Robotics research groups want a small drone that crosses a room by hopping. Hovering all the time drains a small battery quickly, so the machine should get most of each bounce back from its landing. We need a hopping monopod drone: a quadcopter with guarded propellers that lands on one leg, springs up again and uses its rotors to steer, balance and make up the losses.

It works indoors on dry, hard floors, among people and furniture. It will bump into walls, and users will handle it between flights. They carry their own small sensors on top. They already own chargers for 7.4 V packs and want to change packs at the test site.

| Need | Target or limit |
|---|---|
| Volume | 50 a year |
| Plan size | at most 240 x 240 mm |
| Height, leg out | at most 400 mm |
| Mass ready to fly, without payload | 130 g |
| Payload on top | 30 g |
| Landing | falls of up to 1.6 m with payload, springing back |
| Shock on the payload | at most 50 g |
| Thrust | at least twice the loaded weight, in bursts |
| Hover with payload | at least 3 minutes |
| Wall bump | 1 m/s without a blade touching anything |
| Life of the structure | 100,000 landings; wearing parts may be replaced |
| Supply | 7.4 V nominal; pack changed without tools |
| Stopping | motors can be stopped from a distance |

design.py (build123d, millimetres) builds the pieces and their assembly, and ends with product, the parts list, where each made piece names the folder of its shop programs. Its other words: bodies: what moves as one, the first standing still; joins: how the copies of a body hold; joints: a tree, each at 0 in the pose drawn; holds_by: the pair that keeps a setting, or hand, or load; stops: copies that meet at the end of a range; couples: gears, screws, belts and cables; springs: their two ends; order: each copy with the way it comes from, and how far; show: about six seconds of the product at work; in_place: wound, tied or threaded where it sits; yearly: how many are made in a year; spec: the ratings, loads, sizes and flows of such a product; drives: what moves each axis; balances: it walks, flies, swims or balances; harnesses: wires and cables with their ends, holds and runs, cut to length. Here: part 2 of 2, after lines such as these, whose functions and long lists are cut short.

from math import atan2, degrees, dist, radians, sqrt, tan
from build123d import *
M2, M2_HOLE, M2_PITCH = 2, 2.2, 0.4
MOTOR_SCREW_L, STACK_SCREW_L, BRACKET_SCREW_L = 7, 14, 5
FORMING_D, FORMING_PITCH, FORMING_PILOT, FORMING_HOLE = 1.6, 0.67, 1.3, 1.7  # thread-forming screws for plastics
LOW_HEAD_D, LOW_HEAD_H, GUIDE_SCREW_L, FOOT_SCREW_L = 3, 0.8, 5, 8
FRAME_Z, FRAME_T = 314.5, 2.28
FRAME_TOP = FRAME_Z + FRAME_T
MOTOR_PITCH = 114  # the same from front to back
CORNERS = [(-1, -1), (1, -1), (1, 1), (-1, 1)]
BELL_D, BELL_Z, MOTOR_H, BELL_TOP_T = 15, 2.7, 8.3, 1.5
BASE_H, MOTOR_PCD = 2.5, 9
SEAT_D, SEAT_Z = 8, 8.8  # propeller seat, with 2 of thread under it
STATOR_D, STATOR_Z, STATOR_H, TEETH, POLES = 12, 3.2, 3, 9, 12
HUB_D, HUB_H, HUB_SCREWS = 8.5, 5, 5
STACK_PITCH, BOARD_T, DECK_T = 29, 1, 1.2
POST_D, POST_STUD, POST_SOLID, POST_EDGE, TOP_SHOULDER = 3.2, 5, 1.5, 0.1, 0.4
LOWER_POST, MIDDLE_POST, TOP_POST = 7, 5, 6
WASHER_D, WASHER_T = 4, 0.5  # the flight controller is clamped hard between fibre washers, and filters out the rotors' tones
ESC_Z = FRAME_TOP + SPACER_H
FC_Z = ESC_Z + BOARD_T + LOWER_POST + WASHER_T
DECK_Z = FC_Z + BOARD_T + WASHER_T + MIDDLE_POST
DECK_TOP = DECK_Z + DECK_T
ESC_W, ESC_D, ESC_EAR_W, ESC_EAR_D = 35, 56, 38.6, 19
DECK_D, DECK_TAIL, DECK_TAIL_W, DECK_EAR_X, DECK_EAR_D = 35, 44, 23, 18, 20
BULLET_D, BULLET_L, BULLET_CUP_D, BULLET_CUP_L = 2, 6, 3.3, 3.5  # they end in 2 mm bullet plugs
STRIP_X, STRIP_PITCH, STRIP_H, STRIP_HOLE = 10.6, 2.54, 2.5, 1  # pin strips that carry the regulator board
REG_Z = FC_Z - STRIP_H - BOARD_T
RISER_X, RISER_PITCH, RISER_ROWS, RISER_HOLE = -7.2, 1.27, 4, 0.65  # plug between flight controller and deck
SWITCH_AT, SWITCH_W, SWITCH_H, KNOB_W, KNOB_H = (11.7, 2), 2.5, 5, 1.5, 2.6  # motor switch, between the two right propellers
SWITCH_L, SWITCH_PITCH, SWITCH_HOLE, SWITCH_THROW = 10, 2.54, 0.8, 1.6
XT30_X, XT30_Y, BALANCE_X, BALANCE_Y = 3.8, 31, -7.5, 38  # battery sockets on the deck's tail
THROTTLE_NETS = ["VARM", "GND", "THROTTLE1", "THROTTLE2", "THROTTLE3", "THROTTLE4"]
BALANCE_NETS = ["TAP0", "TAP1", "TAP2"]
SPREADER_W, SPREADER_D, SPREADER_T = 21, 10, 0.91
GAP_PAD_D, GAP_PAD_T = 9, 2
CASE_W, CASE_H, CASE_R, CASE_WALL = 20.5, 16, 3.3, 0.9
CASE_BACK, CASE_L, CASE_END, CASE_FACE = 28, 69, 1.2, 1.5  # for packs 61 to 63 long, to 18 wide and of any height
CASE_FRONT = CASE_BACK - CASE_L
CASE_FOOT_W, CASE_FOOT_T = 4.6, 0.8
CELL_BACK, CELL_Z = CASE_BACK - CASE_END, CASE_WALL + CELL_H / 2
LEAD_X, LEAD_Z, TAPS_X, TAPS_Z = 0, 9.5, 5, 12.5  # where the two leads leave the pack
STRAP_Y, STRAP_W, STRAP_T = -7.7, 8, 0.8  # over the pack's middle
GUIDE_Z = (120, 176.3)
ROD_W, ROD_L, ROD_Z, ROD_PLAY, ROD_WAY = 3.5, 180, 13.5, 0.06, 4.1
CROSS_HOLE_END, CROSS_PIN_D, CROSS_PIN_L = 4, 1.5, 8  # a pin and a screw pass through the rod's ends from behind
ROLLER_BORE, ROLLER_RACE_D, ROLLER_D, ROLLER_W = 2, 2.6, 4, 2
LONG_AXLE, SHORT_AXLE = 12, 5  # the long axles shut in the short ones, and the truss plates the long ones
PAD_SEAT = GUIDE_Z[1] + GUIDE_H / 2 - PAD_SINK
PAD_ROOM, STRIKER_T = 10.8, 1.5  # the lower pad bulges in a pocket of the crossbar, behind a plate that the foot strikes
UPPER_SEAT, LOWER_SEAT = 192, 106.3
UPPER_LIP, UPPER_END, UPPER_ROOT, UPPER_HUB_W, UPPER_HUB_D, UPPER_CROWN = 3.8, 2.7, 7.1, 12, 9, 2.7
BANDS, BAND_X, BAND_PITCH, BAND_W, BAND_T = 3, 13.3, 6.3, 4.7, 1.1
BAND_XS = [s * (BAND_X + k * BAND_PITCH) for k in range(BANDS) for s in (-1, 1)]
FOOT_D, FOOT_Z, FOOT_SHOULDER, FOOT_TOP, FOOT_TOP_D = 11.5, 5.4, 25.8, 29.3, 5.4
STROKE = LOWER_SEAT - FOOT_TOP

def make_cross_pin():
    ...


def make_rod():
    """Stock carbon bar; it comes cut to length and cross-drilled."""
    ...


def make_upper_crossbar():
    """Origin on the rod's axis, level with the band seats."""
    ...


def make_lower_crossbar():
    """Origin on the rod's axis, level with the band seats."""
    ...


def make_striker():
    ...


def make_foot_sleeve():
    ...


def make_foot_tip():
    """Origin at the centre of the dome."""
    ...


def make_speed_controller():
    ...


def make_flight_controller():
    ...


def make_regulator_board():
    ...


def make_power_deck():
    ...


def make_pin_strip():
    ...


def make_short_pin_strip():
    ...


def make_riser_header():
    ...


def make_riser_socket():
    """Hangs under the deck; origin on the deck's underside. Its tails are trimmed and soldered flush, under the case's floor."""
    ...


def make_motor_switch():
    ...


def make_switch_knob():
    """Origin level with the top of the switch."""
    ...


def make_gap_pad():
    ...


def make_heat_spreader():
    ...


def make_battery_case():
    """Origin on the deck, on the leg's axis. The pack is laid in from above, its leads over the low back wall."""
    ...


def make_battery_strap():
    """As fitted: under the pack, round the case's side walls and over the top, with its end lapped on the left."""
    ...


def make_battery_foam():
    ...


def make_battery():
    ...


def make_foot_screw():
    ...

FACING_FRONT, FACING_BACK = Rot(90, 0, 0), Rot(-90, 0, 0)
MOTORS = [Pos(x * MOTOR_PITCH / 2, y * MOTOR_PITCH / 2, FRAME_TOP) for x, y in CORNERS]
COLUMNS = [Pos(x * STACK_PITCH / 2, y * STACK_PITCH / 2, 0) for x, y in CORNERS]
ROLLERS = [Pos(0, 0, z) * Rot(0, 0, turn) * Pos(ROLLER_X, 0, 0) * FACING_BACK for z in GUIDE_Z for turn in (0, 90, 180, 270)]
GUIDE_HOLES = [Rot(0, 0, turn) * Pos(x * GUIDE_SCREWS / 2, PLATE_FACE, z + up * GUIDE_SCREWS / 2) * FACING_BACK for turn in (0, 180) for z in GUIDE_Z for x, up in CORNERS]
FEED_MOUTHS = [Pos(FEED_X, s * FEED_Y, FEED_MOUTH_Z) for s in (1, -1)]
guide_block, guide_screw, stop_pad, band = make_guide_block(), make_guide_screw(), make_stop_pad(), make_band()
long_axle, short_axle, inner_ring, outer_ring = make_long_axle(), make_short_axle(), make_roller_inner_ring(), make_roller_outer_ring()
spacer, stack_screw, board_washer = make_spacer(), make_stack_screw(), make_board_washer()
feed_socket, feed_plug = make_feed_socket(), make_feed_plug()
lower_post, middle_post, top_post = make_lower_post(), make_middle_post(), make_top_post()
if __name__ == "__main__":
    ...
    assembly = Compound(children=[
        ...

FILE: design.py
        *[roller * Pos(0, 0, -SHORT_AXLE / 2) * short_axle for roller in ROLLERS[1::2]],  # Short axle
        *[roller * Pos(0, 0, -ROLLER_W / 2) * inner_ring for roller in ROLLERS],  # Roller inner ring
        *[roller * Pos(0, 0, -ROLLER_W / 2) * outer_ring for roller in ROLLERS],  # Roller outer ring
        *[hole * guide_screw for hole in GUIDE_HOLES],  # Guide screw
        Pos(0, 0, LOWER_SEAT) * make_lower_crossbar(),  # Lower crossbar-1
        *[Pos(0, 0, z) * stop_pad for z in (LOWER_SEAT + STRIKER_T, PAD_SEAT)],  # Stop pad
        Pos(0, 0, LOWER_SEAT) * make_striker(),  # Striker-1
        Pos(0, 0, ROD_Z) * make_rod(),  # Rod-1
        Pos(0, 0, UPPER_SEAT) * make_upper_crossbar(),  # Upper crossbar-1
        Pos(0, UPPER_HUB_D / 2, ROD_Z + ROD_L - CROSS_HOLE_END) * FACING_FRONT * make_cross_pin(),  # Cross pin-1
        Pos(0, 0, FOOT_Z) * make_foot_sleeve(),  # Foot sleeve-1
        Pos(0, 0, FOOT_Z) * make_foot_tip(),  # Foot tip-1
        Pos(0, FOOT_SCREW_L / 2, ROD_Z + CROSS_HOLE_END) * FACING_BACK * make_foot_screw(),  # Foot screw-1
        *[Pos(x, 0, LOWER_SEAT) * band for x in BAND_XS],  # Band
        *[column * Pos(0, 0, FRAME_Z) * Rot(180, 0, 0) * stack_screw for column in COLUMNS],  # Stack screw
        *[column * Pos(0, 0, ESC_Z) * Rot(180, 0, 30) * spacer for column in COLUMNS],  # Spacer
        Pos(0, 0, ESC_Z) * make_speed_controller(),  # Speed controller-1
        *[mouth * feed_socket for mouth in FEED_MOUTHS],  # Feed socket
        *[mouth * feed_plug for mouth in FEED_MOUTHS],  # Feed plug
        Pos(0, 0, ESC_Z - GAP_PAD_T) * make_gap_pad(),  # Gap pad-1
        Pos(0, 0, ESC_Z - GAP_PAD_T - SPREADER_T) * make_heat_spreader(),  # Heat spreader-1
        *[column * Pos(0, 0, ESC_Z + BOARD_T) * lower_post for column in COLUMNS],  # Lower post
        *[column * Pos(0, 0, z) * board_washer for z in (FC_Z - WASHER_T, FC_Z + BOARD_T) for column in COLUMNS],  # Board washer
        Pos(0, 0, FC_Z) * make_flight_controller(),  # Flight controller-1
        Pos(-STRIP_X, 0, FC_Z - STRIP_H) * make_pin_strip(),  # Pin strip-1
        Pos(STRIP_X, 0, FC_Z - STRIP_H) * make_short_pin_strip(),  # Short pin strip-1
        Pos(0, 0, REG_Z) * make_regulator_board(),  # Regulator board-1
        Pos(RISER_X, 0, FC_Z + BOARD_T) * make_riser_header(),  # Riser header-1
        Pos(RISER_X, 0, DECK_Z) * make_riser_socket(),  # Riser socket-1
        *[column * Pos(0, 0, DECK_Z - MIDDLE_POST) * middle_post for column in COLUMNS],  # Middle post
        *[column * Pos(0, 0, DECK_TOP + CASE_FOOT_T) * top_post for column in COLUMNS],  # Top post
        Pos(0, 0, DECK_Z) * make_power_deck(),  # Power deck-1
        Pos(*SWITCH_AT, DECK_TOP) * make_motor_switch(),  # Motor switch-1
        Pos(*SWITCH_AT, DECK_TOP + SWITCH_H) * Pos(0, SWITCH_THROW / 2, 0) * make_switch_knob(),  # Switch knob-1
        Pos(0, 0, DECK_TOP) * make_battery_case(),  # Battery case-1
        Pos(0, CASE_FRONT + CASE_FACE, DECK_TOP + CASE_H / 2) * FACING_BACK * make_battery_foam(),  # Battery foam-1
        Pos(0, CELL_BACK, DECK_TOP + CELL_Z) * FACING_FRONT * make_battery(),  # Battery-1
        Pos(0, STRAP_Y, DECK_TOP) * make_battery_strap(),  # Battery strap-1
    ])


# ======== The product

UP, DOWN, FRONT, BACK = [0, 0, 1], [0, 0, -1], [0, -1, 0], [0, 1, 0]
FOUR, EIGHT = range(1, 5), range(1, 9)
PROPELLERS = ["Propeller CW-1", "Propeller CCW-1", "Propeller CW-2", "Propeller CCW-2"]
MOTOR = "brushless outrunner motor 1203 4500 KV, 7.4 V 4.2 A"
BEARING = "ball bearing 672ZZ 2x4x2"
SWITCH = "slide switch SPDT 10x2.5x5 with detent, 2.54 mm pitch, 12 V 0.5 A"
PLATES = ["Front truss plate-1", "Rear truss plate-1"]
STRIPS = ["Pin strip-1", "Short pin strip-1"]


def copies(name, numbers):
    return [f"{name}-{k}" for k in numbers]


def put(names, way=None, travel=20):
    step = {"put": [names] if isinstance(names, str) else names}
    return {**step, "from": way, "travel": travel} if way else step


def m2_thread(male, z0, z1, x=0, y=0):
    return {"male": male, "d": M2, "pitch": M2_PITCH, "from": [x, y, z0], "to": [x, y, z1]}


def plastics_screw(length, grams):
    thread = {"male": True, "d": FORMING_D, "pitch": -FORMING_PITCH, "from": [0, 0, 0], "to": [0, 0, -length]}
    return bought(f"thread-forming screw for plastics {FORMING_D}x{length}, low socket head", "steel", "blackened steel", grams, threads=[thread])


def made(folder, material, finish):
    return {"folder": folder, "material": material, "finish": finish}


def bought(name, material, finish, grams, **more):
    return {"bought": name, "material": material, "finish": finish, "grams": grams, **more}


def brass_post(length):
    threads = [m2_thread(False, 0, length - POST_SOLID), m2_thread(True, length, length + POST_STUD)]
    return {"bought": f"knurled round brass standoff M2x{length}+{POST_STUD}", "material": "brass C360", "finish": "brass", "threads": threads}


def roller_axis(k):
    return [round(v) for v in ROLLERS[k - 1].z_axis.direction]


def roller_steps(k):
    """The bearing goes into its slot from outside, and its axle is pushed through."""
    outward = [round(v) for v in ROLLERS[k - 1].x_axis.direction]
    axle = f"{'Long' if k % 2 else 'Short'} axle-{(k + 1) // 2}"
    return [put([f"Roller inner ring-{k}", f"Roller outer ring-{k}"], outward, 8), put(axle, roller_axis(k), 15)]


def guide_steps(g, *more):
    rollers = [step for n in (2, 4, 1, 3) for step in roller_steps(4 * (g - 1) + n)]
    return {"group": f"guide {g}", "steps": [put(f"Guide block-{g}"), *more, *rollers]}


def motor_leads(k):
    """Three phase leads, taped along the arm and soldered to the speed controller."""
    sx, sy = CORNERS[k - 1]
    inward, across = [-sx, -sy, 0], [sy, -sx, 0]

    def on_arm(reach, height=0.7):
        return [sx * reach, sy * reach, FRAME_TOP + height]

    return {"name": f"Motor {k} leads", "after": f"Lower post-{k}",
            "ends": {"motor": {"on": f"Motor base-{k}", "by": "lead", "at": on_arm(MOTOR_PITCH / 2 - 3.2), "out": inward, "row": across, "pitch": 1.15},
                     "esc": {"board": "Speed controller-1", "ref": f"J{k + 3}", "out": DOWN}},
            "holds": {name: {"by": "tape", "on": "Frame-1", "at": on_arm(reach), "along": inward, "row": across} for name, reach in (("outer", 47), ("inner", 34))},
            "runs": [{"via": ["motor", 9.7, "outer", 18.4, "inner"], "cover": "bonded"}, ["inner", 29, "esc"]],
            "wires": [[f"M{k}{phase}", f"motor.{n}", f"esc.{n}", "AWG26 black silicone", 2.4] for n, phase in enumerate("ABC", 1)]}


BATTERY_LEADS = {  # this and the balance lead come on the pack with their plugs fitted
    "name": "Battery lead", "after": "Battery-1",
    "ends": {"pack": {"on": "Battery-1", "by": "lead", "at": [LEAD_X, CELL_BACK, DECK_TOP + LEAD_Z], "out": BACK, "row": [-1, 0, 0], "pitch": 3.1},
             "deck": {"board": "Power deck-1", "ref": "J1"}},
    "runs": [["pack", 59, [LEAD_X, DECK_TAIL + 10, DECK_TOP + TAPS_Z], [LEAD_X, DECK_TAIL + 20, DECK_TOP + LEAD_Z], "deck"]],
    "wires": [["GND", "pack.1", "deck.1", "AWG16 black silicone", 9.6], ["PACK", "pack.2", "deck.2", "AWG16 red silicone", 9.6]]}
BALANCE_LEAD = {  # its socket parks it clear of the blades; the robot also runs with it unplugged
    "name": "Balance lead", "after": "Battery-1",
    "ends": {"pack": {"on": "Battery-1", "by": "lead", "at": [TAPS_X, CELL_BACK, DECK_TOP + TAPS_Z], "out": BACK, "row": [-1, 0, 0], "pitch": 1},
             "deck": {"board": "Power deck-1", "ref": "J4"}},
    "runs": [["pack", 30, [TAPS_X, BALANCE_Y, DECK_TOP + TAPS_Z + 1], [LEAD_X, DECK_TAIL, DECK_TOP + CASE_H], "deck"]],
    "wires": [[net, f"pack.{n}", f"deck.{n}", f"AWG28 {colour} silicone", 0.01] for n, (net, colour) in enumerate(zip(BALANCE_NETS, ("black", "white", "red")), 1)]}
FEEDS = [{  # soldered to the deck on the bench; their plugs pull out as the deck is lifted off its studs
    "name": f"Feed {net}", "after": "@power deck",
    "ends": {"deck": {"board": "Power deck-1", "ref": f"J{k + 1}", "out": DOWN},
             "esc": {"on": f"Feed socket-{k}", "drawn": f"Feed plug-{k}", "by": "bullet", "amps": 20, "out": UP,
                     "at": list(FEED_MOUTHS[k - 1].position + (0, 0, BULLET_CUP_L)), "keyed": "too short to reach the other socket"}},
    "runs": [["deck", 8.2, "esc"]],
    "wires": [[net, "deck.1", "esc.1", "AWG16 black silicone", 9.6]]} for k, net in enumerate(("VBAT", "GND"), 1)]
THROTTLE_LEAD = {
    "name": "Throttle lead", "after": "Middle post-4",
    "ends": {"fc": {"board": "Flight controller-1", "ref": "J3"}, "esc": {"board": "Speed controller-1", "ref": "J3"}},
    "runs": [["fc", 27, [0, ESC_D / 2 + 2, FC_Z - 1], [0, ESC_D / 2 + 8, ESC_Z + 3], "esc"]],
    "wires": [[net, f"fc.{n}", f"esc.{n}", f"AWG30 {colour} silicone", 0.05]
              for n, (net, colour) in enumerate(zip(THROTTLE_NETS, ("white", "black", "grey", "grey", "grey", "grey")), 1)]}

product = {
    "name": "Hopping monopod drone",
    "yearly": 50,
    "pieces": {
        "Frame": made("frame", "aluminium 7075-T6", "black anodised"),
        "Guard": made("guard", "PA12", "#1c1c1c plastic"),
        "Front truss plate": made("front_truss_plate", "aluminium 7075-T6", "black anodised"),
        "Rear truss plate": made("rear_truss_plate", "aluminium 7075-T6", "black anodised"),
        "Leg bracket": made("leg_bracket", "PA12", "#363636 plastic"),
        "Guide block": made("guide_block", "PA12", "#161616 plastic"),
        "Upper crossbar": made("upper_crossbar", "PA12", "#1c1c1c plastic"),
        "Lower crossbar": made("lower_crossbar", "PA12", "#1c1c1c plastic"),
        "Stop pad": made("stop_pad", "rubber NR", "black rubber"),
        "Striker": made("striker", "PA12", "#1c1c1c plastic"),
        "Foot sleeve": made("foot_sleeve", "PA12", "#1c1c1c plastic"),
        "Foot tip": made("foot_tip", "rubber NR", "#383838 rubber"),
        "Spacer": made("spacer", "aluminium 6061-T6", "aluminium"),
        "Heat spreader": made("heat_spreader", "aluminium 5052-H32", "aluminium"),
        "Speed controller": made("speed_controller", "FR4", "black plastic"),
        "Regulator board": made("regulator_board", "FR4", "#24552f plastic"),
        "Flight controller": made("flight_controller", "FR4", "#24552f plastic"),
        "Power deck": made("power_deck", "FR4", "#24552f plastic"),
        "Battery case": made("battery_case", "PA12", "#e4e4e4 plastic"),
        "Battery foam": made("battery_foam", "foam", "black foam"),
        "Motor base": bought(MOTOR, "aluminium", "#c83c32 paint", 0.6, threads=[m2_thread(False, 0, BASE_H, *tuple(p.position)[:2]) for p in PolarLocations(MOTOR_PCD / 2, 4)]),
        "Motor stator": bought(MOTOR, "copper", "copper", 1.8),
        "Motor bearing": bought(MOTOR, "steel", "steel", 0.12),
        "Motor bell": bought(MOTOR, "steel", "#1a1a1a paint", 1.8, threads=[m2_thread(False, SEAT_Z, MOTOR_H - BELL_TOP_T, s * HUB_SCREWS / 2) for s in (-1, 1)]),
        "Propeller CW": bought("three-blade propeller 3.5x2 inch, T-mount, clockwise", "PC", "#6e6e6e plastic", 1.5),
        "Propeller CCW": bought("three-blade propeller 3.5x2 inch, T-mount, anticlockwise", "PC", "#6e6e6e plastic", 1.5),
        "Roller inner ring": bought(BEARING, "steel", "steel", 0.03),
        "Roller outer ring": bought(BEARING, "steel", "steel", 0.06),
        "Long axle": {"bought": "ISO2338 2x12"},  # h8, a push fit in bearing and block
        "Short axle": {"bought": "ISO2338 2x5"},
        "Cross pin": {"bought": "ISO2338 1.5x8"},
        "Rod": bought("pultruded carbon fibre square bar 3.5x3.5x180", "carbon fibre", "#161616 plastic", 3.4),
        "Guard bar": bought("pultruded carbon fibre round rod 2x78", "carbon fibre", "#161616 plastic", 0.38),
        "Band": bought("rubber band 75x5x1.2", "rubber NR", "#a5804d rubber", 0.84),
        "Battery": bought("lithium-polymer battery pack 2S 7.4 V 450 mAh 75C with XT30 lead", "lithium-polymer cells", "#dadada plastic", 28),
        "Battery strap": bought("hook-and-loop strap 8x80", "fabric", "#cfcfcf fabric", 0.4),
        "Gap pad": bought("self-adhesive acrylic thermal pad 21x9x2", "rubber", "black rubber", 0.7),
        "Lower post": brass_post(LOWER_POST),
        "Middle post": brass_post(MIDDLE_POST),
        "Top post": brass_post(TOP_POST),
        "Board washer": bought("vulcanised fibre washer 2.2x4x0.5", "phenolic laminate", "black plastic", 0.006),
        "Pin strip": bought("pin header 1x3, 2.54 mm, 3 A", "brass", "black plastic", 0.12),
        "Short pin strip": bought("pin header 1x2, 2.54 mm, 3 A", "brass", "black plastic", 0.08),
        "Riser header": bought("pin header 2x4, 1.27 mm, 1 A", "brass", "black plastic", 0.1),
        "Riser socket": bought("pin socket 2x4, 1.27 mm, 1 A", "brass", "black plastic", 0.12),
        "Motor switch": bought(SWITCH, "steel", "steel", 0.3),
        "Switch knob": bought(SWITCH, "PA6", "black plastic", 0.03),
        "Feed socket": bought("gold bullet connector socket 2 mm, 20 A", "brass", "brass", 0.22),
        "Feed plug": bought("gold bullet connector plug 2 mm, 20 A, with shrink sleeve", "brass", "black plastic", 0.22),
        "Spring pin": bought("spring pin ISO 13337 3.5x28", "spring steel", "blackened steel", 0.75),
        "Motor screw": bought("button head socket screw M2x7 with locking patch", "steel", "blackened steel", 0.19, threads=[m2_thread(True, 0, -MOTOR_SCREW_L)]),
        "Propeller screw": bought("button head socket screw M2x7 with locking patch", "steel", "blackened steel", 0.19, threads=[m2_thread(True, 0, -MOTOR_SCREW_L)]),
        "Stack screw": bought("button head socket screw M2x14 with locking patch", "steel", "blackened steel", 0.33, threads=[m2_thread(True, 0, -STACK_SCREW_L)]),
        "Bracket screw": {"bought": "ISO10642 M2x5", "finish": "blackened steel"},
        "Insert": {"bought": "INSERT M2x3"},
        "Guide screw": plastics_screw(GUIDE_SCREW_L, 0.09),
        "Foot screw": plastics_screw(FOOT_SCREW_L, 0.12),
    },
    "bodies": {
        "airframe": ["Frame-1"],
        "lower leg": ["Rod-1", "Upper crossbar-1", "Cross pin-1", "Foot sleeve-1", "Foot tip-1", "Foot screw-1"],
        "switch knob": ["Switch knob-1"],
        **{f"rotor {k}": [f"Motor bell-{k}", PROPELLERS[k - 1], *copies("Propeller screw", (2 * k - 1, 2 * k))] for k in FOUR},
        **{f"roller {k}": [f"Roller outer ring-{k}"] for k in EIGHT},
    },
    # bracket screws and posts also take removable threadlocker
    "joins": [
        *[[f"Insert-{k}", f"Leg bracket-{(k + 1) // 2}", "press"] for k in FOUR],  # knurled and melted in
        *[[f"Spring pin-{k}", f"Leg bracket-{k}", "press"] for k in (1, 2)],  # the pins are 3.9 across when free
        *[[plate, f"Leg bracket-{k}", "glue"] for plate in PLATES for k in (1, 2)],  # epoxy takes the play out of the pinned forks
        ["Lower crossbar-1", "Guide block-1", "glue"], ["Stop pad-1", "Lower crossbar-1", "glue"], ["Striker-1", "Stop pad-1", "glue"], ["Stop pad-2", "Guide block-2", "glue"],
        ["Upper crossbar-1", "Rod-1", "glue"], ["Cross pin-1", "Upper crossbar-1", "glue"], ["Foot tip-1", "Foot sleeve-1", "glue"],
        ["Gap pad-1", "Speed controller-1", "glue"], ["Heat spreader-1", "Gap pad-1", "glue"],
        *[[f"Guard bar-{k}", f"Guard-{n}", "glue"] for k in FOUR for n in (k, k % 4 + 1)],
        *[[strip, board, "solder"] for strip in STRIPS for board in ("Flight controller-1", "Regulator board-1")],
        ["Riser header-1", "Flight controller-1", "solder"], ["Riser socket-1", "Power deck-1", "solder"],
        ["Motor switch-1", "Power deck-1", "solder"], *[[f"Feed socket-{k}", "Speed controller-1", "solder"] for k in (1, 2)],
        ["Battery foam-1", "Battery case-1", "glue"], ["Battery strap-1", "Battery case-1", "tie"], ["Battery strap-1", "Battery-1", "tie"],
    ],
    "joints": [
        {"name": "leg", "type": "slide", "on": "airframe", "moves": "lower leg", "at": [0, 0, GUIDE_Z[0]], "axis": UP, "range": [0, STROKE]},
        {"name": "motor switch", "type": "slide", "on": "airframe", "moves": "switch knob", "at": [*SWITCH_AT, DECK_TOP + SWITCH_H], "axis": FRONT, "range": [0, SWITCH_THROW],
         "holds_by": ["Motor switch-1", "Switch knob-1"]},
        *[{"name": f"rotor {k}", "type": "hinge", "on": "airframe", "moves": f"rotor {k}", "at": list(MOTORS[k - 1].position + (0, 0, STATOR_Z)), "axis": UP} for k in FOUR],
        *[{"name": f"roller {k}", "type": "hinge", "on": "airframe", "moves": f"roller {k}", "at": list(ROLLERS[k - 1].position), "axis": roller_axis(k)} for k in EIGHT],
    ],
    "stops": [{"joint": "leg", "at": 0, "between": ["Upper crossbar-1", "Stop pad-2"]},
              {"joint": "leg", "at": STROKE, "between": ["Foot sleeve-1", "Striker-1"]}],
    # the rod has play, so a roller turns only while the rod leans on it
    "couples": [{"follows": f"roller {k}", "drive": "leg", "between": [f"Roller outer ring-{k}", "Rod-1"], "friction": True} for k in EIGHT],
    "springs": [{"copy": f"Band-{k}", "from": ["airframe", [x, 0, LOWER_SEAT]], "to": ["lower leg", [x, 0, UPPER_SEAT]]} for k, x in enumerate(BAND_XS, 1)],
    "drives": [{"joint": f"rotor {k}", "by": [f"Motor stator-{k}", f"Motor bell-{k}"], "rated": 0.0042, "peak": 0.008, "speed": 120000, "brake": False} for k in FOUR],
    "balances": True,  # by its rotors: without power it can't stand
    # VBAT    7.4 V, 9.6 A rated and 17 A in bursts: pack, XT30 (the isolator), 20 A fuse and shunt on the deck, two plugged feeds, speed controller; AWG16 silicone bears 21 A
    # VLOGIC  7.4 V, 0.2 A, never switched: 750 mA fuse on the deck, riser, flight controller, left pin strip, regulator board
    # +5V     0.2 A: regulator board, right pin strip, flight controller; +3V3 for processor, radio and sensors is made there
    # VARM    7.4 V, 0.05 A: VLOGIC, arming transistor, motor switch, riser, throttle lead, gate drivers and their processors
    # Stop: the motor switch only permits arming. The radio arms and stops the motors through the transistor, with no hand near the blades
    # Motors 1 to 4, 2.4 A rated and 4.2 A peak: bridges of 12 A MOSFETs at J4 to J7, motor leads; braked electrically, position by back-EMF
    # Sensors: inertial sensor and barometer on the flight controller; current, pack temperature and cell voltage come down the riser
    # A low or hot pack makes the controller warn and land, and then refuse to arm
    "harnesses": [*[motor_leads(k) for k in FOUR], THROTTLE_LEAD, *FEEDS, BATTERY_LEADS, BALANCE_LEAD],
    "order": [
        guide_steps(1, put("Lower crossbar-1", DOWN), put("Stop pad-1", DOWN), put("Striker-1", DOWN)), guide_steps(2, put("Stop pad-2", UP)),
        {"group": "rod", "steps": [put("Rod-1"), put("Upper crossbar-1", UP), put("Cross pin-1", BACK)]},
        {"group": "foot", "steps": [put("Foot sleeve-1"), put("Foot tip-1", DOWN)]},
        *[{"group": f"bracket {k}", "steps": [put(f"Leg bracket-{k}"), put(copies("Insert", (2 * k - 1, 2 * k)), UP, 6)]} for k in (1, 2)],
        {"group": "leg", "steps": [
            put("Rear truss plate-1"), put("@guide 1", FRONT), put("@guide 2", FRONT), put(copies("Guide screw", EIGHT), BACK),
            put("Front truss plate-1", FRONT), put(copies("Guide screw", range(9, 17)), FRONT),
            put("@rod", UP, 310), put("@foot", DOWN), put("Foot screw-1", BACK),
            put("@bracket 1", UP), put("@bracket 2", UP), put(copies("Spring pin", (1, 2)), FRONT, 32)]},
        {"group": "speed controller", "steps": [put("Speed controller-1"), put(copies("Feed socket", (1, 2)), UP), put("Gap pad-1", DOWN), put("Heat spreader-1", DOWN)]},
        {"group": "flight controller", "steps": [
            put("Flight controller-1"), put("Riser header-1", UP), put(STRIPS, DOWN), put("Regulator board-1", DOWN)]},
        {"group": "power deck", "steps": [put("Power deck-1"), put("Riser socket-1", DOWN), put(["Motor switch-1", "Switch knob-1"], UP)]},
        {"group": "battery case", "steps": [put("Battery case-1"), {"put": ["Battery foam-1"], "path": [[0, 10, 0], [0, 0, 20]]}]},
        put("Frame-1"),
        *[put([f"Motor base-{k}", f"Motor stator-{k}", *copies("Motor bearing", (2 * k - 1, 2 * k)), f"Motor bell-{k}"], UP) for k in FOUR],
        put(copies("Guard", FOUR), DOWN, 30), put(copies("Motor screw", range(1, 17)), DOWN), put(copies("Guard bar", FOUR), UP),
        put(copies("Stack screw", FOUR), DOWN), put(copies("Spacer", FOUR), UP), put("@speed controller", UP), put(copies("Lower post", FOUR), UP),
        put("@leg", DOWN), put(copies("Bracket screw", FOUR), UP, 30),
        put(copies("Board washer", FOUR), UP), put("@flight controller", UP), put(copies("Board washer", range(5, 9)), UP), put(copies("Middle post", FOUR), UP),
        put(copies("Feed plug", (1, 2)), UP), put("@power deck", UP),
        put("@battery case", UP), put(copies("Top post", FOUR), UP),
        put("Battery-1", UP), {"put": ["Battery strap-1"], "in_place": "threaded"},
        *[{"put": [f"Band-{k}"], "in_place": "wound"} for k in range(1, 2 * BANDS + 1)],  # closed loops, stretched over the bars' lips
        put(PROPELLERS, UP), put(copies("Propeller screw", EIGHT), UP),
    ],
    "show": [{"move": {"motor switch": SWITCH_THROW}, "seconds": 0.3},
             *[{"move": {"leg": leg, **{f"rotor {k}": (-1) ** k * 360 * turns for k in FOUR}}, "seconds": seconds, "steady": True}
               for leg, turns, seconds in [(0, 3, 1), (50, 4, 0.6), (0, 5, 0.5), (0, 10, 1.3), (75, 11, 0.7), (0, 12, 0.6), (0, 17, 1.3)]]],
    "spec": {"grams": 130,
             "size": [220, None, 357], "volts": 7.4,
             "loads": [{"on": "Foot tip-1", "newtons": 64, "way": UP, "at": [0, 0, 0]}]},  # the whole stroke: a fall of 1.6 m with 30 g of payload
}
